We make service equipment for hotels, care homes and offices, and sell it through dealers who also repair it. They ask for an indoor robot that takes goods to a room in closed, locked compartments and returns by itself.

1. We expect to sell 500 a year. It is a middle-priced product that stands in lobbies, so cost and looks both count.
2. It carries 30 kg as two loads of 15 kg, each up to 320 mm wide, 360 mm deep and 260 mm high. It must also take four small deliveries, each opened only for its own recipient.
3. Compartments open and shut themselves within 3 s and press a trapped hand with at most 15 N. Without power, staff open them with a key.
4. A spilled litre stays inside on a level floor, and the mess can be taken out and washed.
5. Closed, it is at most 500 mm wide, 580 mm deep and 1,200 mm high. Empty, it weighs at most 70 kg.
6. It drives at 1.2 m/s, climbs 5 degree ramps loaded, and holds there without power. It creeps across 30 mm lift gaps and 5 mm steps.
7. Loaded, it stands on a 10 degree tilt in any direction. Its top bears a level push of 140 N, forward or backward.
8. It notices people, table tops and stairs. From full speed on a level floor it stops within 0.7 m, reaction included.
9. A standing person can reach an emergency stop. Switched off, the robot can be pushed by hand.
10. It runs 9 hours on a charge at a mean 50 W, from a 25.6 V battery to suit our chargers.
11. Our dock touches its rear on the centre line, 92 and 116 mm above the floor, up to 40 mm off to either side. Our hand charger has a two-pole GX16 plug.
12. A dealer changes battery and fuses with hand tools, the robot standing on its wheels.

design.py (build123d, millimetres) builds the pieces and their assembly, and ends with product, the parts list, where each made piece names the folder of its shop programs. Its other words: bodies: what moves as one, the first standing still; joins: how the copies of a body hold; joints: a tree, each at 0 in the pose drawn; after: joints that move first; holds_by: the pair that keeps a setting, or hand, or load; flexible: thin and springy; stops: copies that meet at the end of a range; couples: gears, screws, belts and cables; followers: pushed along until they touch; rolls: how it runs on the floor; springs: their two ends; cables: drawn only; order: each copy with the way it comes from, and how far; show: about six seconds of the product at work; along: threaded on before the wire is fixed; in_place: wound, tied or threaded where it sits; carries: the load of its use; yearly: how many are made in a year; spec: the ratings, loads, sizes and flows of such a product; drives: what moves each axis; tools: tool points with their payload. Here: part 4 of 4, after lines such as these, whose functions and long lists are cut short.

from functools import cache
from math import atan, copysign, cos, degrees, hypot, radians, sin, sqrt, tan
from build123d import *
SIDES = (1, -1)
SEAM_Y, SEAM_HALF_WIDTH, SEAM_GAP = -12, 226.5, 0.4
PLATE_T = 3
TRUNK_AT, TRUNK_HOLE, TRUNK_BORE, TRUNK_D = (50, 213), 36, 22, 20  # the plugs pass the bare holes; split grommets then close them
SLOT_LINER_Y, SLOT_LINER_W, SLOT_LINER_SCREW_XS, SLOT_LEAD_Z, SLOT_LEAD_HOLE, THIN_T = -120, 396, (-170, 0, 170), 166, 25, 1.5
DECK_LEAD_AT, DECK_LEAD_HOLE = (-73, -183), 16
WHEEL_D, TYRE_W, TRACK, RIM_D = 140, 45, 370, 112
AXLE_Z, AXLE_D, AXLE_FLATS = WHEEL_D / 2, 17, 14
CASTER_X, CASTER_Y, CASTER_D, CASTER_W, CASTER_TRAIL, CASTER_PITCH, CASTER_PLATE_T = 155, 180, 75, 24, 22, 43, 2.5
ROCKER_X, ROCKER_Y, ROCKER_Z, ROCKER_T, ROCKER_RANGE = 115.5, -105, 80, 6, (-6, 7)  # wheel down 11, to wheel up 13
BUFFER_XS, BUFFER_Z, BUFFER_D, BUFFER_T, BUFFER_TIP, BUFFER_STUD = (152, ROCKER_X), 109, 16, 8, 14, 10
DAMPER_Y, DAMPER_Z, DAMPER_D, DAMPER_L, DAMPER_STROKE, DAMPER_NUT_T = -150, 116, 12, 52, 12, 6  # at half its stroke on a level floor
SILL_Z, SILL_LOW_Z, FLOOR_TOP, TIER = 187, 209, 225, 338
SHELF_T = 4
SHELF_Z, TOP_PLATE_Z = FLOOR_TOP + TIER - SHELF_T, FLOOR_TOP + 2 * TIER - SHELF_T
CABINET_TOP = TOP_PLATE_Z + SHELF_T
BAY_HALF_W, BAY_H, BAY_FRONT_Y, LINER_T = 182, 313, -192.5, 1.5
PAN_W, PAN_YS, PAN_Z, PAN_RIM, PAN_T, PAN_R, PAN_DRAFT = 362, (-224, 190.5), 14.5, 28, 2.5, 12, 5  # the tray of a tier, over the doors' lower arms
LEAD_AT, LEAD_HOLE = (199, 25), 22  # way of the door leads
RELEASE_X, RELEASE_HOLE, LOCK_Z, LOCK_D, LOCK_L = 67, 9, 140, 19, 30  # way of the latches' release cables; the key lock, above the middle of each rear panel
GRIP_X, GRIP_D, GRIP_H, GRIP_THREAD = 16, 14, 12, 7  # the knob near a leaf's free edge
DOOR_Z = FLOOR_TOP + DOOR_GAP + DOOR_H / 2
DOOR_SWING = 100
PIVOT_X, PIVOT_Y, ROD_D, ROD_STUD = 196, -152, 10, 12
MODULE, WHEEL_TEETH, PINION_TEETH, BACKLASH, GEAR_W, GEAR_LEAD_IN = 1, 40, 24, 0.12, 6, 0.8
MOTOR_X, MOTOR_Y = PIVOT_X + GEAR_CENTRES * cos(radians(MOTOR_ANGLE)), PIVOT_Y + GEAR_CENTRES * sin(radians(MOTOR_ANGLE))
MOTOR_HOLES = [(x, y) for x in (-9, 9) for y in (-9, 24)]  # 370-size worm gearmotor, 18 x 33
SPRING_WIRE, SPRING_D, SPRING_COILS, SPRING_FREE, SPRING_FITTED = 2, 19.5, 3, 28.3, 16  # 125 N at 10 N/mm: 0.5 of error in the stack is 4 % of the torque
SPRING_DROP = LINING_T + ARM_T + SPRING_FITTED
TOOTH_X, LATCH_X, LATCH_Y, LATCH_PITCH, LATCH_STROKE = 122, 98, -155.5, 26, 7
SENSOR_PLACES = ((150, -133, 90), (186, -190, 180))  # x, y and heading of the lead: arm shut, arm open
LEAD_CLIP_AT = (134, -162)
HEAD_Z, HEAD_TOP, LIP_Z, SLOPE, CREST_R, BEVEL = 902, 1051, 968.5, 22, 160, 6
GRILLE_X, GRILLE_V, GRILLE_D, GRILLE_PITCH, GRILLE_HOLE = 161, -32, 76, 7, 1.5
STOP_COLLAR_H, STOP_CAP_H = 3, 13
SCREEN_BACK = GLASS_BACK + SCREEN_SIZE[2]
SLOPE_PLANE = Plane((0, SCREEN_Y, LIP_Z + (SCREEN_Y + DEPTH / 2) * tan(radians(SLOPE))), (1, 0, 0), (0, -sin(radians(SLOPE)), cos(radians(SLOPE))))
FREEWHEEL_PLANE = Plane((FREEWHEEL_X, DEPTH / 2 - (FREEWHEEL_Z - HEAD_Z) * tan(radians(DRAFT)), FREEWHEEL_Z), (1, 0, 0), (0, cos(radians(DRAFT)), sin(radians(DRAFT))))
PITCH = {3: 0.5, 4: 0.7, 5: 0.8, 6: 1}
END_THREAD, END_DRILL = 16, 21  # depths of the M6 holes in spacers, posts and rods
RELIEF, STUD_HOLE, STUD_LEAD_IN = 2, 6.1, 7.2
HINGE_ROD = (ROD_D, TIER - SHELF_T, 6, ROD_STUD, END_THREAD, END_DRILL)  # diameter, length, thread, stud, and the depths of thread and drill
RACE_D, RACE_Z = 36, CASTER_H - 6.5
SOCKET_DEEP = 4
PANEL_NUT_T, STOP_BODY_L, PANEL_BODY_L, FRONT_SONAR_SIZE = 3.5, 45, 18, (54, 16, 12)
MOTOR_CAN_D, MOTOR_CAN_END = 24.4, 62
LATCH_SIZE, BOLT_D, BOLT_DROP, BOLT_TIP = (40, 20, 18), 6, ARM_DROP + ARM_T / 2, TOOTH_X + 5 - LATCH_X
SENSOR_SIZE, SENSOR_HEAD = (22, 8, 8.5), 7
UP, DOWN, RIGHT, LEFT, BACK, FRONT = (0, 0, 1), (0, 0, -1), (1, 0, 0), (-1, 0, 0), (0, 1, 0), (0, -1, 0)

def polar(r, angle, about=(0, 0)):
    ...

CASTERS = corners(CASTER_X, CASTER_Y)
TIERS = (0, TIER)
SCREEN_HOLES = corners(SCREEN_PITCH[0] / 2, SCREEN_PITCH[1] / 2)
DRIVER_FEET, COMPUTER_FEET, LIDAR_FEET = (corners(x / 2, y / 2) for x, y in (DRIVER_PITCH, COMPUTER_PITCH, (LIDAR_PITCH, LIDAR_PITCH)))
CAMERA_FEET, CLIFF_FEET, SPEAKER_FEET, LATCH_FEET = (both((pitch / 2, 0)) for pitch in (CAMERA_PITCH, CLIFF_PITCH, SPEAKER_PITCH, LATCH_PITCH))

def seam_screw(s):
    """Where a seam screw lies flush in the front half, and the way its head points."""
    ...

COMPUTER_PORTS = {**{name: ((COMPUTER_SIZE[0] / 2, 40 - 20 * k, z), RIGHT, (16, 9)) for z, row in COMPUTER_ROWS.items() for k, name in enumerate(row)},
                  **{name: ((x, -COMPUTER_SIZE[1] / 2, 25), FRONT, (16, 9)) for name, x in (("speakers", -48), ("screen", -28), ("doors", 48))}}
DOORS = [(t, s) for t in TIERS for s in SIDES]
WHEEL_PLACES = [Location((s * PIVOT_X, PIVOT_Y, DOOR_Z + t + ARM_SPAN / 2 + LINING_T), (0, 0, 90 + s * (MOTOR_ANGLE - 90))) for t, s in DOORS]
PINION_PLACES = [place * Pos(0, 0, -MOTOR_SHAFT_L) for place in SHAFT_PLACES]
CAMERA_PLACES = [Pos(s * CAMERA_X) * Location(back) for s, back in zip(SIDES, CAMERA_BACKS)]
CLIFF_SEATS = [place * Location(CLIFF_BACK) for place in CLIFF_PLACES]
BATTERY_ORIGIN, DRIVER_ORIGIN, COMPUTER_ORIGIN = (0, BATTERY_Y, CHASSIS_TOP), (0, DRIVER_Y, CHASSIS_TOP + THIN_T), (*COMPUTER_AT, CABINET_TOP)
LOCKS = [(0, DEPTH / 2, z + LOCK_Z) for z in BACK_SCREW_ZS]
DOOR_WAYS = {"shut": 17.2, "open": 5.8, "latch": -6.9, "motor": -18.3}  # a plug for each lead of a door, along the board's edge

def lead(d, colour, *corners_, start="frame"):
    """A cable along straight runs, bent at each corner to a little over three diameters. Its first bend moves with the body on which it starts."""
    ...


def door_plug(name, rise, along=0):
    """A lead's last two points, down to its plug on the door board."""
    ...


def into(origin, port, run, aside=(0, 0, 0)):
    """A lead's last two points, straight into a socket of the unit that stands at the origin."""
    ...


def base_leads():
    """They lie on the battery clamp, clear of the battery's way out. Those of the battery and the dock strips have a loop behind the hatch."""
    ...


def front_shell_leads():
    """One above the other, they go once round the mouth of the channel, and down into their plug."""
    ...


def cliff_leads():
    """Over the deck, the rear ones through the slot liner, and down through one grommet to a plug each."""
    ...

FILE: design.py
def head_leads():
    out = lambda name, run, x=0: into(COMPUTER_ORIGIN, COMPUTER_PORTS[name], run, (x, 0, 0))[::-1]
    behind = lambda u, v, deep=0: [SLOPE_PLANE.from_local_coords((u, v, n - SCREEN_BACK)) for n in (-24, deep)]
    leads = [lead(5, "black", *out("screen", 22), (-90, -10, 965), (-20, -80, 965), *behind(0, 0, SOCKET_DEEP)), lead(3, "blue", *out("doors", 14), (-22, 32, 936), *door_plug("bus", 936))]
    for s in SIDES:
        for pole, colour in zip(SIDES, ("red", "black")):
            x = 4 * s + 1.5 * pole
            leads.append(lead(2, colour, *out("speakers", 22, x), (x - 118, 0, 955), (x - 100, -80 + x, 955), (s * 130, -140 + 1.5 * pole, 955), *behind(s * GRILLE_X, GRILLE_V + 2.5 * pole)))
    return leads


def door_leads(t, s):
    """Motor, latch and both sensors of one door, up the side cavity to the door board, and the latch's release cable to its key lock."""
    under, top = SHELF_Z + t, CABINET_TOP + 42
    way = lambda k: polar(4.5, 60 * k, (s * LEAD_AT[0], LEAD_AT[1])) if k < 6 else (s * LEAD_AT[0], LEAD_AT[1])
    (shut_x, shut_y, _), (open_x, open_y, _) = SENSOR_PLACES
    mid, low, half = under - SENSOR_SIZE[2] / 2, under - 13, SENSOR_SIZE[0] / 2
    starts = [[(s * shut_x, shut_y + half, mid), (s * shut_x, -106, mid), (s * shut_x, -88, low), (s * shut_x, LEAD_AT[1], low)],
              [(s * (open_x - half), open_y, mid), (s * LEAD_CLIP_AT[0], open_y, mid), (s * LEAD_CLIP_AT[0], -112, mid), (s * 144, -88, low), (s * 144, LEAD_AT[1] + 4, low)],
              [(s * LATCH_X, LATCH_Y + LATCH_SIZE[1] / 2, low), (s * LATCH_X, -120, low), (s * 138, LEAD_AT[1] + 8, low)]]
    leads = [lead(2.5, colour, *start, (*way(k + 3 * bool(t)), low), (*way(k + 3 * bool(t)), top - 3 * k), *door_plug((t, s), top - 3 * k, along))
             for k, (start, colour, along) in enumerate(zip(starts, ("grey", "grey", "blue"), DOOR_WAYS.values()))]
    x, y, z = s * MOTOR_X, MOTOR_Y + MOTOR_CAN_END - 5, under + SHELF_T + MOTOR_CAN_D + 0.3
    climb = [(x, y, top + 3)] if t else [(x, y, z + 35), (s * 212, y, z + 70), (s * 212, -20, z + 130), (*way(6), z + 190), (*way(6), top + 3)]
    bolt, (_, face, lock) = under - BOLT_DROP, LOCKS[bool(t)]
    release = [(s * (LATCH_X - LATCH_SIZE[0] / 2), LATCH_Y, bolt), (s * RELEASE_X, LATCH_Y, bolt), (s * RELEASE_X, face - 18, bolt), (s * 28, face - 18, lock), (s * LOCK_D / 2, face - 18, lock)]
    return leads + [lead(2.5, "red", (x, y, z), *climb, *door_plug((t, s), top + 3, DOOR_WAYS["motor"])), lead(3, "black", *release)]


# ================================================================ product
def made(name, material, finish, **more):
    return {name: {"folder": name.lower().replace(" ", "_"), "material": material, "finish": finish, **more}}


def unit(name, finish, grams, threads=(), material="ABS"):
    return {"bought": name, "finish": finish, "material": material, "grams": grams, **({"threads": list(threads)} if threads else {})}


def sockets(d, spots, z0, z1):
    return [{"male": False, "d": d, "pitch": PITCH[d], "from": [x, y, z0], "to": [x, y, z1]} for x, y in spots]


def thread(male, d, pitch, z0, z1):
    return {"male": male, "d": d, "pitch": pitch, "from": [0, 0, z0], "to": [0, 0, z1]}


def panel_nut(d):
    return unit(f"panel nut M{d}x1", "black plastic", 2, [thread(False, d, 1, 0, PANEL_NUT_T)], "PA6")


def names(piece, *numbers):
    """Copies by their numbers; a pair stands for a run."""
    return [f"{piece}-{k}" for n in numbers for k in (range(n[0], n[1] + 1) if isinstance(n, tuple) else [n])]


def put(what, way=UP, travel=60):
    return {"put": [what] if isinstance(what, str) else what, "from": tuple(way), "travel": travel}


def group(name, steps, way, travel):
    return [{"group": name, "steps": steps}, put(f"@{name}", way, travel)]


def rocker_steps(k, s):
    """A rocker goes on the axle before its motor, whose tyre would hide the axle's screw."""
    out = (s, 0, 0)
    rocker = [put(f"Wheel carrier-{k}"), put(f"Guide bush-{k}", out, 20), put(f"Guide bush-{k + 2}", (-s, 0, 0), 20), put(f"Rocker plate-{k}"), put(names("Rocker screw", (4 * k - 3, 4 * k))), *caster_steps(k)]
    motor = [f"Hub motor stator-{k}", f"Hub motor brake-{k}", f"Hub motor rotor-{k}", f"Tyre-{k}", *names("Hub motor bearing", k, k + 2)]
    return [*group(f"rocker {k}", rocker, out, 140), put(f"Guide washer-{k}", out), put(f"Guide screw-{k}", out), put(motor, DOWN, 120), put(f"Axle cap-{k}", DOWN), put(names("Axle screw", k, k + 2), DOWN)]


def caster_steps(k):
    return [put([f"Caster plate-{k}", f"Caster fork-{k}", f"Caster wheel-{k}"], DOWN, 100), put(names("Caster screw", (4 * k - 3, 4 * k)), DOWN, 100)]


def door_steps(k, s):
    """The arms are screwed tight with a rod through both eyes. The sleeve's flange is greased, the lining stays dry."""
    return [put(f"Door carrier-{k}"), put(f"Door arm-{2 * k - 1}", UP, 20), put(f"Door arm-{2 * k}", DOWN, 20),
            put(names("Arm screw", 4 * k - 3, 4 * k - 2), (0, 0, s), 20), put(names("Arm screw", 4 * k - 1, 4 * k), (0, 0, -s), 20),
            put(f"Hinge bush-{k}", DOWN, 20), put(f"Clutch lining-{k}", UP, 20), put(f"Door wheel-{k}", UP, 20), put(f"Clutch sleeve-{k}", UP, 40),
            put(f"Clutch spring-{k}", DOWN, 30), put(f"Support washer-{k}", DOWN, 20), put(f"Circlip-{k}", DOWN, 20), put(f"Door leaf-{k}", FRONT), put(names("Leaf screw", (6 * k - 5, 6 * k)), BACK, 20),
            put(f"Door grip-{k}", FRONT, 20), put(f"Grip screw-{k}", BACK, 20)]


def plate_steps(n):
    """What goes on the shelf (0) or the top plate (1) for the two doors under it."""
    a, b = 2 * n + 1, 2 * n + 2
    steps = [put(names("Lead grommet", a, b), UP, 20)]
    steps += [put([f"Door motor-{k}", f"Door motor shaft-{k}"]) for k in (a, b)] + [put(names("Motor screw", (8 * n + 1, 8 * n + 8)), DOWN, 30), put(names("Door pinion", a, b), DOWN, 30)]
    steps += [put(f"Set screw-{k}", Plane(PINION_PLACES[k - 1]).x_dir, 10) for k in (a, b)] + [put([f"Latch-{k}", f"Latch bolt-{k}"], DOWN, 30) for k in (a, b)]
    return steps + [put(names("Door sensor", (4 * n + 1, 4 * n + 4)) + names("Lead clip", a, b), DOWN, 30), put(names("Latch screw", (8 * n + 1, 8 * n + 8)), UP, 30),
                    put(f"Trim strip-{n + 1}", DOWN, 40), put(names("Strip screw", (4 * n + 1, 4 * n + 4)), UP, 30)]


def bracket_steps(bracket, fitting, inward):
    """A shell's bracket gets its pin or nut, and goes on the bare chassis."""
    return group(bracket.lower(), [put(bracket), put(fitting, inward, 20)], DOWN, 40)


def sensor_steps(bracket, sensor, screws, seat):
    way = Plane(seat).z_dir
    return group(sensor.lower(), [put(bracket), put(sensor, way, 30), put(screws, -way, 30)], UP, 90)


def bay_steps(k):
    return [put(f"Bay liner-{k}"), put(names("Door seal", 2 * k - 1, 2 * k), FRONT, 20), *group(f"tray {k}", [put(f"Tray-{k}"), put(f"Partition-{k}"), put(names("Tray mat", 2 * k - 1, 2 * k))], FRONT, 450)]


HUB_MOTOR = "brushless hub motor 140 mm 24 V 150 W with tyre, Hall sensors, 4096-line encoder and spring-applied brake 6 N m 12 W"
CASTER = "swivel plate castor 75 mm, polyurethane wheel, 60 kg"
DOOR_MOTOR = "worm gear motor 24 V 3 W 12 rpm 0.65 N m, self-locking, 6 mm D shaft"
LATCH = "solenoid bolt actuator 24 V 6 W, 7 mm stroke, spring return, with bolt switch and release cable"
DAMPER = "adjustable hydraulic damper M12x1, 12 mm stroke, spring return, set to 150 N at 1.3 mm/s and limited to that"
SCREEN = "open-frame touchscreen 10.1 inch 1280 x 800, picture 217 x 135.6, 12 V 5 W"
STOP = "emergency stop button 22 mm, two NC contacts, 24 V 3 A"
WHITE, GREY, BLACK, ALU = "#ebe7e4 plastic", "#4a4b4b plastic", "black paint", "aluminium"
STEEL, SHEET_ALU, BAR_ALU = "mild steel S235", "aluminium 5052-H32", "aluminium 6061-T6"
SIDE_NAMES = list(enumerate(zip(SIDES, ("right", "left")), 1))
DOOR_NAMES = list(enumerate(zip(DOORS, ("lower right", "lower left", "upper right", "upper left")), 1))
CASTER_NAMES = list(enumerate(zip(CASTERS, ("front right", "front left", "rear right", "rear left")), 1))
SCREWS = {  # machine screws come with a thread-locking patch (DIN 267-28), all but those of the terminals, the hatch and the base shells
    "ISO7380 M6x20": ("Rocker screw",), "ISO7380 M6x16": ("Chassis screw", "Deck screw", "Post screw", "Frame screw", "Guide screw"), "ISO4762 M6x20": ("Axle screw",),
    "ISO7380 M5x50": ("Sleeve screw",), "ISO7380 M5x25": ("Shell screw",), "ISO7380 M5x10": ("Clamp screw", "Wing screw"), "ISO7380 M5x8": ("Caster screw", "Bracket screw"),
    "ISO7380 M4x20": ("Head screw",), "ISO7380 M4x16": ("Rear screw",), "ISO7380 M4x12": ("Angle screw", "Back screw", "Hatch screw", "Arm screw"), "ISO7380 M4x10": ("Driver screw",),
    "ISO7380 M4x8": ("Dock screw", "Shelf screw", "Grip screw"), "ISO7380 M4x6": ("Computer screw",), "ISO7380 M4x5": ("Terminal screw", "Tray stop"),
    "ISO7380 M3x8": ("Lidar screw", "Motor screw"), "ISO7380 M3x6": ("Board screw", "Camera screw", "Cliff screw", "Foot screw", "Screen screw", "Sill screw"),
    "ISO10642 M3x10": ("Seam screw",), "ISO10642 M3x8": ("Latch screw",), "ISO4026 M3x5": ("Set screw",), "ISO7040 M6": ("Rod nut",), "ISO4035 M12x1": ("Damper nut",),
    "TAPPING 3.5x32": ("Panel screw",), "TAPPING 3.5x9.5": ("Leaf screw",), "TAPPING 2.9x8": ("Holder screw",),
    "CLINCH M5": ("Clinch nut", "Shell nut"), "STUD M6x12": ("Shell pin",), "STANDOFF M3x12": ("Standoff",), "INSERT M4x8": ("Insert",), "INSERT M3x6": ("Seam insert",),
}
SHELL_FITTINGS = [(f"{bracket}-{k}", f"{fitting}-{k}", way) for bracket, fitting, way in (("Pin bracket", "Shell pin", BACK), ("Shell bracket", "Shell nut", FRONT)) for k in (1, 2)]

ROD_THREADS = [thread(False, 6, 1, 0, END_THREAD), thread(True, 6, 1, HINGE_ROD[1] + RELIEF, HINGE_ROD[1] + ROD_STUD)]
OPEN_BAY = lambda tier, latch, door: [{"move": {f"{tier} {side} {part}": value for side in ("right", "left")}, "seconds": seconds} for part, value, seconds in (("latch", latch, 0.2), ("door", door, 1.2))]

product = {
    "name": "Closed-compartment delivery robot",
    "yearly": 500,
    "pieces": {
        **{k: v for name in ("Head shell", "Right side panel", "Left side panel", "Rear panel", "Trim strip", "Sill", "Front shell", "Rear shell", "Seam block", "Battery hatch", "Partition", "Tray") for k, v in made(name, "ABS", WHITE).items()},
        **made("Door leaf", "ABS", GREY),
        **{k: v for name in ("Chassis", "Deck", "Slot liner", "Camera bracket", "Upward camera bracket", "Cliff bracket", "Sonar bracket", "Switch bracket") for k, v in made(name, STEEL, BLACK).items()},
        **{k: v for name in ("Axle cap", "Shell bracket", "Pin bracket", "Shelf angle") for k, v in made(name, STEEL, "zinc steel").items()},
        **{k: v for name in ("Door arm", "Rocker plate") for k, v in made(name, "structural steel S355", "zinc steel").items()},
        **made("Cabinet floor", STEEL, "light grey paint"),
        **{k: v for name in ("Shelf", "Top plate", "Bay liner", "Back plate", "Screen holder", "Battery clamp") for k, v in made(name, SHEET_ALU, ALU).items()},
        **{k: v for name in ("Spacer", "Stop post", "Slot post", "Wheel carrier", "Head pillar") for k, v in made(name, BAR_ALU, ALU).items()},
        **{k: v for name in ("Cabinet post", "Door carrier") for k, v in made(name, "aluminium 6063-T6", ALU).items()},
        **made("Guide", "steel C45", "blackened steel"),
        **{k: v for name in ("Hinge rod", "Stop rod") for k, v in made(name, "stainless steel 303", "stainless steel", folder="hinge_rod", threads=ROD_THREADS).items()},
        **made("Port plate", "stainless steel 304", "#8c8884 paint"),
        **made("Hinge bush", "acetal (POM)", "white plastic"),
        **made("Door wheel", "brass C360", "brass"),
        **made("Door pinion", "free-cutting steel 11SMnPb30", "blackened steel"),
        **{k: v for name in ("Clutch sleeve", "Guide bush") for k, v in made(name, "phosphor bronze", "bronze").items()},
        **made("Clutch spring", "spring steel", "blackened steel"),
        **made("Dock strip", "brass C260", "nickel"),
        **{k: v for name in ("Battery pad", "Door seal", "Screen gasket", "Tray mat") for k, v in made(name, "foam", "black foam").items()},
        **made("Power board", "FR4", "green plastic"),
        **made("Door board", "FR4", "green plastic"),
        **{name: {"bought": kind} for kind, uses in SCREWS.items() for name in uses},
        "Strip screw": unit("countersunk thread-forming screw 3x10", "zinc steel", 0.6, [thread(True, 3, -1.3, -1.9, -10)], "steel"),
        "Support washer": unit("support washer DIN 988 S 14 x 20 x 1.5", "blackened steel", 1.9, material="spring steel"),
        "Guide sleeve": unit("spacer sleeve 10 x 5.3 x 34", "zinc steel", 15, material="steel"),
        "Buffer": unit("polyurethane buffer 16 x 8, 95 Shore A, with stud M6x10", "black rubber", 6, [thread(True, 6, 1, 0, BUFFER_STUD)], "TPU"),
        "Damper": unit(DAMPER, "blackened steel", 38, [thread(True, DAMPER_D, 1, 0, DAMPER_L)], "steel"),
        "Damper rod": unit(DAMPER, "steel", 5, material="steel"),
        "Shell header": unit("upright board header, 8 ways, 4.2 mm pitch, 9 A a way", "white plastic", 3, material="PA6"),
        "Shell plug": unit("latching crimp plug, 8 ways, 4.2 mm pitch, 9 A a way", "white plastic", 4, material="PA6"),
        "Fuse": unit("blade fuse 19 mm, 32 V, in a soldered holder", "orange plastic", 5, material="PA6"),
        "Door grip": unit("knob 14 x 12 with M4 thread", "black plastic", 3, [thread(False, 4, PITCH[4], 0, GRIP_THREAD)], "PA6"),
        "Clutch lining": unit("friction washer 29 x 14.2 x 1, dry resin-bonded lining", "brown plastic", 1, material="bakelite"),
        "Guide washer": unit("large washer DIN 522 M6, 30 x 2", "zinc steel", 10.6, material="steel"),
        "Circlip": {**unit("circlip DIN 471 14 x 1", "blackened steel", 0.7, material="spring steel"), "flexible": True},
        "Ring terminal": unit("crimp ring terminal M4, 90 degrees, 1.5 mm2", "tin", 1, material="copper"),
        "Lead clip": unit("self-adhesive cable clip for 2.5 mm", "white plastic", 0.4, material="PA6"),
        "Cable tie": unit("cable tie 3.6 x 100", "black plastic", 0.5, material="PA6"),
        "Hub motor stator": unit(HUB_MOTOR, "steel", 1300, material="steel"),
        "Hub motor brake": unit(HUB_MOTOR, "zinc steel", 620, material="steel"),
        "Hub motor rotor": unit(HUB_MOTOR, "black paint", 1050, material="aluminium"),
        "Hub motor bearing": unit(HUB_MOTOR, "steel", 39, material="steel"),
        "Tyre": unit(HUB_MOTOR, "black rubber", 300, material="rubber"),
        "Caster plate": unit(CASTER, "zinc steel", 95, material="steel"),
        "Caster fork": unit(CASTER, "zinc steel", 130, material="steel"),
        "Caster wheel": unit(CASTER, "dark grey plastic", 110, material="PA6"),
        "Door motor": unit(DOOR_MOTOR, "zinc steel", 150, sockets(3, MOTOR_HOLES, 0, 6), "zinc"),
        "Door motor shaft": unit(DOOR_MOTOR, "steel", 15, material="steel"),
        "Latch": unit(LATCH, "zinc steel", 70, sockets(3, LATCH_FEET, 0, -5), "steel"),
        "Latch bolt": unit(LATCH, "steel", 9, material="steel"),
        "Door sensor": unit("inductive proximity switch 24 V NPN, flat pack, top sensing, 3 mm range", "orange plastic", 8, sockets(3, [(0, 0)], 0, -5.5)),
        "Battery": unit("LiFePO4 battery pack 25.6 V 20 Ah with 40 A protection board, thermistor and RS485 gauge", "blue plastic", 4800),
        "Motor driver": unit("two-channel brushless servo driver 24 V 15 A, CAN", "black paint", 380, sockets(4, DRIVER_FEET, 0, 8), "aluminium"),
        "Computer": unit("fanless navigation computer 12 V 15 W with inertial unit, Wi-Fi and audio amplifier", "dark grey paint", 700, material="aluminium"),
        "Lidar": unit("360 degree lidar 5 V 2 W, 30 m", "black plastic", 115, sockets(3, LIDAR_FEET, 0, 6)),
        "Depth camera": unit("depth camera module 5 V 2 W, 80 x 58 degrees, with USB lead", "black plastic", 25, sockets(3, CAMERA_FEET, 0, 6)),
        "Sonar": unit("ultrasonic sensor M18 12 V, RS485", "black plastic", 15, [thread(True, 18, 1, 0, -PANEL_BODY_L)]),
        "Front sonar": unit("ultrasonic sensor 12 V, RS485, closed face, self-adhesive flange", WHITE, 15),
        "Dock camera": unit("docking camera M18 5 V 1 W, USB, 120 degrees", "black plastic", 15, [thread(True, 18, 1, 0, -PANEL_BODY_L)]),
        "Cliff sensor": unit("time-of-flight floor sensor 5 V 0.2 W, 2 m range, 2 degree beam, 100 Hz", "black plastic", 5, sockets(3, CLIFF_FEET, 0, 6)),
        "Bump strip": unit("piezo impact sensor strip 300 mm, self-adhesive", "black plastic", 6),
        "Freewheel button": unit("momentary push button 16 mm, two NO contacts, 30 V 3 A", "black plastic", 8, [thread(True, 16, 1, 0, -PANEL_BODY_L)]),
        "Release lock": unit("key lock 19 mm that pulls two release cables", "chrome", 45, [thread(True, LOCK_D, 1, 0, -LOCK_L)], "zinc"),
        "Screen": unit(SCREEN, "black paint", 380, sockets(3, SCREEN_HOLES, 0, 6), "aluminium"),
        "Screen glass": unit(SCREEN, "#2b3a55 plastic", 120, material="glass"),
        "Speaker": unit("loudspeaker 54 mm 4 ohm 5 W", "black plastic", 45, sockets(3, SPEAKER_FEET, 0, 6)),
        "Stop button": unit(STOP, "aluminium", 35, [thread(True, 22, 1, 0, -STOP_BODY_L)], "aluminium"),
        "Stop button cap": unit(STOP, "#a3211b plastic", 8),
        "Main switch": unit("round main rocker switch 20 mm with threaded barrel, 30 V 20 A", "black plastic", 15, [thread(True, 20, 1, 0, -PANEL_BODY_L)]),
        "Charge socket": unit("charging socket GX16, two poles, 7 A", "black plastic", 12, [thread(True, 16, 1, 0, -PANEL_BODY_L)], "zinc"),
        "Dust cap": unit("tethered dust cap for GX16", "black rubber", 4, material="rubber"),
        "Socket nut": panel_nut(16), "Freewheel nut": panel_nut(16), "Sonar nut": panel_nut(18), "Lock nut": panel_nut(LOCK_D),
        "Switch nut": panel_nut(20), "Stop nut": panel_nut(22),
        **{name: unit(f"split rubber grommet for a {hole} hole in {sheet} sheet", "black rubber", round(hole / 9), material="rubber")
           for name, hole, sheet in (("Slot grommet", SLOT_LEAD_HOLE, THIN_T), ("Lead grommet", LEAD_HOLE, SHELF_T), ("Trunk grommet", TRUNK_HOLE, PLATE_T), ("Top grommet", TRUNK_HOLE, SHELF_T),
                                     ("Deck grommet", DECK_LEAD_HOLE, PLATE_T), ("Release grommet", RELEASE_HOLE, LINER_T))},
    },
    "bodies": {
        "frame": ["Chassis-1"],
        **{f"{side} carrier": [f"Wheel carrier-{k}", f"Rocker plate-{k}", f"Axle cap-{k}", f"Hub motor stator-{k}", f"Hub motor brake-{k}", f"Caster plate-{k}", *names("Guide bush", k, k + 2),
                               *names("Axle screw", k, k + 2), *names("Rocker screw", (4 * k - 3, 4 * k)), *names("Caster screw", (4 * k - 3, 4 * k))] for k, (s, side) in SIDE_NAMES},
        **{f"{side} wheel": [f"Hub motor rotor-{k}", f"Tyre-{k}", *names("Hub motor bearing", k, k + 2)] for k, (s, side) in SIDE_NAMES},
        **{f"{side} plunger": [f"Damper rod-{k}"] for k, (s, side) in SIDE_NAMES},
        **{f"{name} fork": [f"Caster fork-{k}"] for k, (_, name) in CASTER_NAMES},
        **{f"{name} caster": [f"Caster wheel-{k}"] for k, (_, name) in CASTER_NAMES},
        # each wheel is held to its door by the slip clutch's friction alone, and is listed in the door's body
        **{f"{name} door": [f"Door leaf-{k}", f"Door carrier-{k}", f"Hinge bush-{k}", f"Door wheel-{k}", f"Clutch sleeve-{k}", f"Clutch lining-{k}", f"Clutch spring-{k}", f"Support washer-{k}",
                            f"Circlip-{k}", f"Door grip-{k}", f"Grip screw-{k}", *names("Door arm", 2 * k - 1, 2 * k), *names("Arm screw", (4 * k - 3, 4 * k)), *names("Leaf screw", (6 * k - 5, 6 * k))] for k, (_, name) in DOOR_NAMES},
        **{f"{name} pinion": [f"Door pinion-{k}", f"Door motor shaft-{k}", f"Set screw-{k}"] for k, (_, name) in DOOR_NAMES},
        **{f"{name} bolt": [f"Latch bolt-{k}"] for k, (_, name) in DOOR_NAMES},
    },
    "joins": [
        # nuts, studs and standoffs are clinched, the sheet flowing into their undercut; the knurled inserts are melted in
        *[[nut, "Chassis-1", "press"] for nut in names("Clinch nut", (1, 18)) + names("Standoff", (1, 4))],
        *[[standoff, "Top plate-1", "press"] for standoff in names("Standoff", (5, 8))],
        *[[f"Insert-{k}", "Head shell-1" if k < 5 else "Rear shell-1", "press"] for k in range(1, 9)],
        *[[f"Seam insert-{k}", f"Seam block-{k}", "press"] for k in (1, 2)],
        *[[fitting, bracket, "press"] for bracket, fitting, _ in SHELL_FITTINGS],
        ["Shell header-1", "Power board-1", "solder"],
        *[[fuse, "Power board-1", "solder"] for fuse in names("Fuse", (1, 5))],
        ["Shell plug-1", "Shell header-1", "snap"],
        # the chassis and the washers, and the door's weight, keep the flanges of these bushes home; those of the rockers are greased
        *[[f"Guide bush-{k}", f"Wheel carrier-{2 - k % 2}", "press"] for k in range(1, 5)],
        *[[f"Hinge bush-{k}", f"Door arm-{2 * k}", "press"] for k in range(1, 5)],
        *[[f"Circlip-{k}", f"Clutch sleeve-{k}", "snap"] for k in range(1, 5)],
        *[[f"Clutch lining-{k}", f"Door arm-{2 * k - 1}", "glue"] for k in range(1, 5)],  # bonded, so that only the turned face of the wheel slips on it
        *[[f"Door wheel-{k}", f"Clutch lining-{k}", "rests"] for k in range(1, 5)],  # clamped there by the clutch spring, it slips at 0.6 N m
        *[[f"Clutch sleeve-{k}", f"Door wheel-{k}", "rests"] for k in range(1, 5)],  # the same spring pulls its flange down onto the wheel
        *[[f"Seam block-{k}", "Rear shell-1", "glue"] for k in (1, 2)],  # solvent cement
        *[[f"Lead clip-{k}", "Shelf-1" if k < 3 else "Top plate-1", "glue"] for k in range(1, 5)],  # these, the two sensors and the foams are self-adhesive
        *[[sensor, "Front shell-1", "glue"] for sensor in ("Front sonar-1", "Bump strip-1")],
        *[[f"Door seal-{k}", f"Bay liner-{(k + 1) // 2}", "glue"] for k in range(1, 5)],
        *[[f"Tray-{k}", plate, "rests"] for k, plate in enumerate(("Cabinet floor-1", "Shelf-1"), 1)],
        *[[f"Partition-{k}", f"Tray-{k}", "rests"] for k in (1, 2)],
        *[[f"Tray mat-{k}", f"Tray-{(k + 1) // 2}", "rests"] for k in range(1, 5)],
        ["Battery pad-1", "Battery clamp-1", "glue"],
        ["Screen gasket-1", "Screen glass-1", "glue"],
    ],
    "joints": [
        *[{"name": f"{side} suspension", "type": "hinge", "on": "frame", "moves": f"{side} carrier", "at": [s * ROCKER_X, ROCKER_Y, ROCKER_Z], "axis": RIGHT, "range": ROCKER_RANGE, "holds_by": "load"} for k, (s, side) in SIDE_NAMES],
        *[{"name": f"{side} damper", "type": "slide", "on": "frame", "moves": f"{side} plunger", "at": [s * ROCKER_X, DAMPER_Y, DAMPER_Z], "axis": UP, "range": [-DAMPER_STROKE / 2, DAMPER_STROKE / 2]} for k, (s, side) in SIDE_NAMES],
        *[{"name": f"{side} wheel", "type": "hinge", "on": f"{side} carrier", "moves": f"{side} wheel", "at": [s * TRACK / 2, 0, AXLE_Z], "axis": RIGHT} for k, (s, side) in SIDE_NAMES],
        *[{"name": f"{name} swivel", "type": "hinge", "on": name.replace("front ", "") + " carrier" if y < 0 else "frame", "moves": f"{name} fork", "at": [x, y, RACE_Z], "axis": UP} for k, ((x, y), name) in CASTER_NAMES],
        *[{"name": f"{name} caster", "type": "hinge", "on": f"{name} fork", "moves": f"{name} caster", "at": [x, y + CASTER_TRAIL, CASTER_D / 2], "axis": RIGHT} for k, ((x, y), name) in CASTER_NAMES],
        *[{"name": f"{name} latch", "type": "slide", "on": "frame", "moves": f"{name} bolt", "at": [s * LATCH_X, LATCH_Y, SHELF_Z + t - BOLT_DROP], "axis": [-s, 0, 0], "range": [0, LATCH_STROKE]} for k, ((t, s), name) in DOOR_NAMES],
        *[{"name": f"{name} door", "type": "hinge", "on": "frame", "moves": f"{name} door", "at": [s * PIVOT_X, PIVOT_Y, DOOR_Z + t], "axis": [0, 0, s], "range": [0, DOOR_SWING], "after": {f"{name} latch": LATCH_STROKE}} for k, ((t, s), name) in DOOR_NAMES],
        *[{"name": f"{name} pinion", "type": "hinge", "on": "frame", "moves": f"{name} pinion", "at": [s * MOTOR_X, MOTOR_Y, SHELF_Z + t + 10], "axis": [0, 0, s]} for k, ((t, s), name) in DOOR_NAMES],
    ],
    "stops": [
        *[{"joint": f"{side} suspension", "at": end, "between": pair} for k, (s, side) in SIDE_NAMES for end, pair in zip(ROCKER_RANGE, ([f"Rocker plate-{k}", f"Buffer-{k}"], [f"Wheel carrier-{k}", f"Buffer-{k + 2}"]))],
        *[{"joint": f"{side} damper", "at": end * DAMPER_STROKE / 2, "between": [f"Damper rod-{k}", f"Damper-{k}"]} for k, (s, side) in SIDE_NAMES for end in SIDES],
        *[{"joint": f"{name} door", "at": DOOR_SWING, "between": [f"Door arm-{2 * k - 1}", f"Stop rod-{k}"]} for k, (_, name) in DOOR_NAMES],
        *[{"joint": f"{name} latch", "at": end, "between": [f"Latch bolt-{k}", f"Latch-{k}"]} for k, (_, name) in DOOR_NAMES for end in (0, LATCH_STROKE)],
    ],
    "followers": [{"joint": f"{side} damper", "between": [f"Damper rod-{k}", f"Rocker plate-{k}"], "toward": -1} for k, (s, side) in SIDE_NAMES],
    "springs": [{"copy": f"Clutch spring-{k}", **{end: [f"{name} door", tuple((WHEEL_PLACES[k - 1] * Pos(0, 0, z - SPRING_DROP)).position)] for end, z in (("from", 0), ("to", SPRING_FITTED))}}
                for k, (_, name) in DOOR_NAMES],
    "couples": [{"follows": f"{name} pinion", "drive": f"{name} door", "ratio": -WHEEL_TEETH / PINION_TEETH, "between": [f"Door pinion-{k}", f"Door wheel-{k}"]} for k, (_, name) in DOOR_NAMES],
    "drives": [
        *[{"joint": f"{side} wheel", "by": [f"Hub motor stator-{k}", f"Hub motor rotor-{k}"], "rated": 4, "peak": 10, "speed": 980, "brake": True} for k, (s, side) in SIDE_NAMES],
        *[{"joint": f"{name} door", "by": [f"Door motor-{k}", f"Door motor shaft-{k}"], "rated": 0.5, "peak": 0.6, "speed": 43} for k, (_, name) in DOOR_NAMES],  # the clutch sets both
        *[{"joint": f"{name} latch", "by": [f"Latch-{k}", f"Latch bolt-{k}"], "rated": 5, "peak": 8, "speed": 100} for k, (_, name) in DOOR_NAMES],
    ],
    "rolls": {"along": FRONT, "wheels": [*[[f"{side} wheel", f"Tyre-{k}"] for k, (s, side) in SIDE_NAMES], *[[f"{name} caster", f"Caster wheel-{k}"] for k, (_, name) in CASTER_NAMES]]},
    "tools": [{"on": f"Tray-{k}", "at": [0, 0, FLOOR_TOP + t + PAN_Z + PAN_T], "payload_kg": 15} for k, t in enumerate(TIERS, 1)],
    "carries": [{"on": [tray], "newtons": 150} for tray in names("Tray", 1, 2)],
    "cables": base_leads() + front_shell_leads() + cliff_leads() + head_leads() + [one for t, s in DOORS for one in door_leads(t, s)],
    "order": [
        put("Chassis-1"), put(names("Clinch nut", (1, 12))), put(names("Clinch nut", (13, 18)) + names("Standoff", (1, 4)), DOWN), *caster_steps(3), *caster_steps(4),
        put(names("Spacer", (1, 6))), put(names("Chassis screw", (1, 6)), DOWN, 100),
        *[step for one in SHELL_FITTINGS for step in bracket_steps(*one)], put(names("Bracket screw", (1, 4)), DOWN, 120),
        *group("battery clamp", [put("Battery clamp-1"), put("Battery pad-1", BACK, 30)], UP, 120), put(names("Clamp screw", 1, 2)),
        *group("power board", [put("Power board-1"), put("Shell header-1"), put(names("Fuse", (1, 5)))], UP, 120), put(names("Board screw", (1, 4)), UP, 120),
        put(names("Guide sleeve", 1, 2)), put("Guide-1", RIGHT, 300), put(names("Sleeve screw", 1, 2), DOWN),
        *[step for k, (s, side) in SIDE_NAMES for step in rocker_steps(k, s)],
        put("Motor driver-1", UP, 120), put(names("Driver screw", (1, 4)), DOWN),
        *group("deck", [
            put("Deck-1"), put(names("Slot post", (1, 4))), put(names("Post screw", (1, 4)), DOWN),
            put(names("Stop post", (1, 4)), DOWN), put(names("Post screw", (5, 8))), put(names("Buffer", (1, 4)), DOWN), put("Lidar-1"), put(names("Lidar screw", (1, 4)), DOWN),
            *[put([f"Damper-{k}", f"Damper rod-{k}"], DOWN) for k in (1, 2)], put(names("Damper nut", 1, 2), DOWN), put(names("Damper nut", 3, 4)),
            *[step for k, (bracket, seat) in enumerate(zip(("Camera bracket-1", "Upward camera bracket-1"), CAMERA_PLACES), 1)
              for step in sensor_steps(bracket, f"Depth camera-{k}", names("Camera screw", 2 * k - 1, 2 * k), seat)],
            *[step for k, seat in enumerate(CLIFF_SEATS, 1) for step in sensor_steps(f"Cliff bracket-{k}", f"Cliff sensor-{k}", names("Cliff screw", 2 * k - 1, 2 * k), seat)],
            put("Slot liner-1", UP, 90), put(names("Foot screw", (1, 15)), UP, 90), put("Slot grommet-1", BACK, 30), put("Deck grommet-1", UP, 20),
            put(["Sonar bracket-1", "Switch bracket-1"], DOWN), put(names("Foot screw", (16, 19)), DOWN),
            put(names("Sonar", 1, 2) + ["Dock camera-1", "Main switch-1"], BACK, 30), put(names("Sonar nut", (1, 3)) + ["Switch nut-1"], FRONT, 20)], UP, 120),
        put(names("Deck screw", (1, 6)) + names("Wing screw", (1, 4)), UP, 90),
        *group("cabinet frame", [
            put("Cabinet floor-1"), put(names("Cabinet post", (1, 4)) + names("Hinge rod", 1, 2) + names("Stop rod", 1, 2) + names("Tray stop", 1, 2)), put(names("Frame screw", (1, 8)), DOWN),
            put("Sill-1", DOWN), put(names("Sill screw", (1, 4)), DOWN)], UP, 60),
        put(names("Post screw", (9, 12))),
        *[step for k, s in zip((1, 2), SIDES) for step in group(f"door {k}", door_steps(k, s), UP, 700)],
        put(names("Shelf angle", 1, 2), BACK, 30), put(names("Shelf angle", 3, 4), FRONT, 30), put(names("Angle screw", 1, 2), BACK, 30), put(names("Angle screw", 3, 4), FRONT, 30),
        *group("shelf", [put("Shelf-1"), put(names("Tray stop", 3, 4)), *plate_steps(0)], UP, 380), put(names("Shelf screw", (1, 4)) + names("Hinge rod", 3, 4) + names("Stop rod", 3, 4)),
        *[step for k, s in zip((3, 4), SIDES) for step in group(f"door {k}", door_steps(k, s), UP, 380)],
        *group("top plate", [
            put("Top plate-1"), put(names("Standoff", (5, 8)), DOWN), *plate_steps(1),
            put(["Computer-1", "Door board-1"]), put(names("Computer screw", (1, 4)) + names("Board screw", (5, 8)))], UP, 60),
        put(names("Frame screw", (9, 12)) + names("Rod nut", (1, 4))),
        # in service, the screws of the side panels and the head are reached from the open bays, through holes in the liners
        put("Right side panel-1", RIGHT), put(names("Panel screw", (1, 8)), LEFT, 45), put("Left side panel-1", LEFT), put(names("Panel screw", (9, 16)), RIGHT, 45),
        *[step for k in (1, 2) for step in group(f"bay {k}", bay_steps(k), BACK, 520)],
        {"put": ["Back plate-1"], "path": [[0, 4, 0], [0, 0, 4], [0, 80, 0]]}, put(names("Back screw", (1, 4)) + names("Release grommet", (1, 4)), BACK, 80),
        # only now is the trunk drawn in, with its plugs on
        put(names("Trunk grommet", 1, 2) + ["Top grommet-1"], UP, 20), {"put": ["Cable tie-1"], "in_place": "tied"},
        *group("head", [
            put("Head shell-1"), put(names("Insert", (1, 4)), DOWN, 130), put(["Stop button-1", "Stop button cap-1"]), put("Stop nut-1", DOWN, 160),
            put("Freewheel button-1", FREEWHEEL_PLANE.z_dir, 30), put("Freewheel nut-1", -FREEWHEEL_PLANE.z_dir, 30),
            *group("screen", [
                put("Screen holder-1"), put(["Screen-1", "Screen glass-1"], SLOPE_PLANE.z_dir), put(names("Speaker", 1, 2), SLOPE_PLANE.z_dir),
                put(names("Screen screw", (1, 8)), -SLOPE_PLANE.z_dir), put("Screen gasket-1", SLOPE_PLANE.z_dir)], DOWN, 150),
            put(names("Holder screw", (1, 4)), DOWN, 140), put(names("Head pillar", (1, 4)), DOWN, 130)], UP, 80),
        put(names("Head screw", (1, 4)), DOWN, 30),
        *[step for k in (1, 2) for step in group(f"rear panel {k}", [put(f"Rear panel-{k}"), put(f"Release lock-{k}", BACK), put(f"Lock nut-{k}", FRONT)], BACK, 80)],
        put(names("Rear screw", (1, 8)), BACK, 80),
        # both base shells go on and come off with the robot on its wheels; all four screws are driven level, from outside
        *group("rear shell", [
            put("Rear shell-1"), put(names("Insert", (5, 8)), BACK, 30), put(names("Seam block", 1, 2), FRONT),
            *[put(f"Seam insert-{k}", seam_screw(s)[1], 20) for k, (s, side) in SIDE_NAMES]], BACK, 300),
        put(names("Shell screw", 1, 2), BACK, 40),
        put("Shell plug-1", UP, 20),  # with the front shell standing 200 off
        *group("front shell", [
            put("Front shell-1"), put(["Front sonar-1", "Bump strip-1"], BACK, 30),
            put("Port plate-1", FRONT, 20), put("Dust cap-1", FRONT, 20), put("Charge socket-1", FRONT, 40), put("Socket nut-1", BACK, 30)], FRONT, 280),
        *[put(f"Seam screw-{k}", seam_screw(s)[1], 30) for k, (s, side) in SIDE_NAMES],
        put("Battery-1", BACK, 320),  # with the robot on its wheels; its plugs are then in reach through the opening
        *group("hatch", [
            put("Battery hatch-1"), put(names("Dock strip", 1, 2), BACK, 30), put(names("Dock screw", (1, 4)) + names("Ring terminal", 1, 2), FRONT, 30), put(names("Terminal screw", 1, 2), FRONT, 30)], BACK, 40),
        put(names("Hatch screw", (1, 4)), BACK, 30),
    ],
    "show": [
        {"move": {"roll": 500}, "seconds": 1.5},
        *OPEN_BAY("upper", LATCH_STROKE, DOOR_SWING), *OPEN_BAY("lower", LATCH_STROKE, DOOR_SWING),
        {"move": {f"{name} door": 0 for k, (_, name) in DOOR_NAMES}, "seconds": 1.2},
        {"move": {f"{name} latch": 0 for k, (_, name) in DOOR_NAMES}, "seconds": 0.2},
        {"move": {"roll": 0, **{f"{name} swivel": 180 for k, (_, name) in CASTER_NAMES}}, "seconds": 1.3},
    ],
    "spec": {"size": [2 * SEAM_HALF_WIDTH, None, HEAD_TOP + STOP_COLLAR_H + STOP_CAP_H], "grams": 55000, "volts": 25.6, "watts": 50, "run_hours": 9,
             "loads": [{"on": "Head shell-1", "newtons": 140, "way": way} for way in (BACK, FRONT)]},  # the push that tips the loaded robot
}
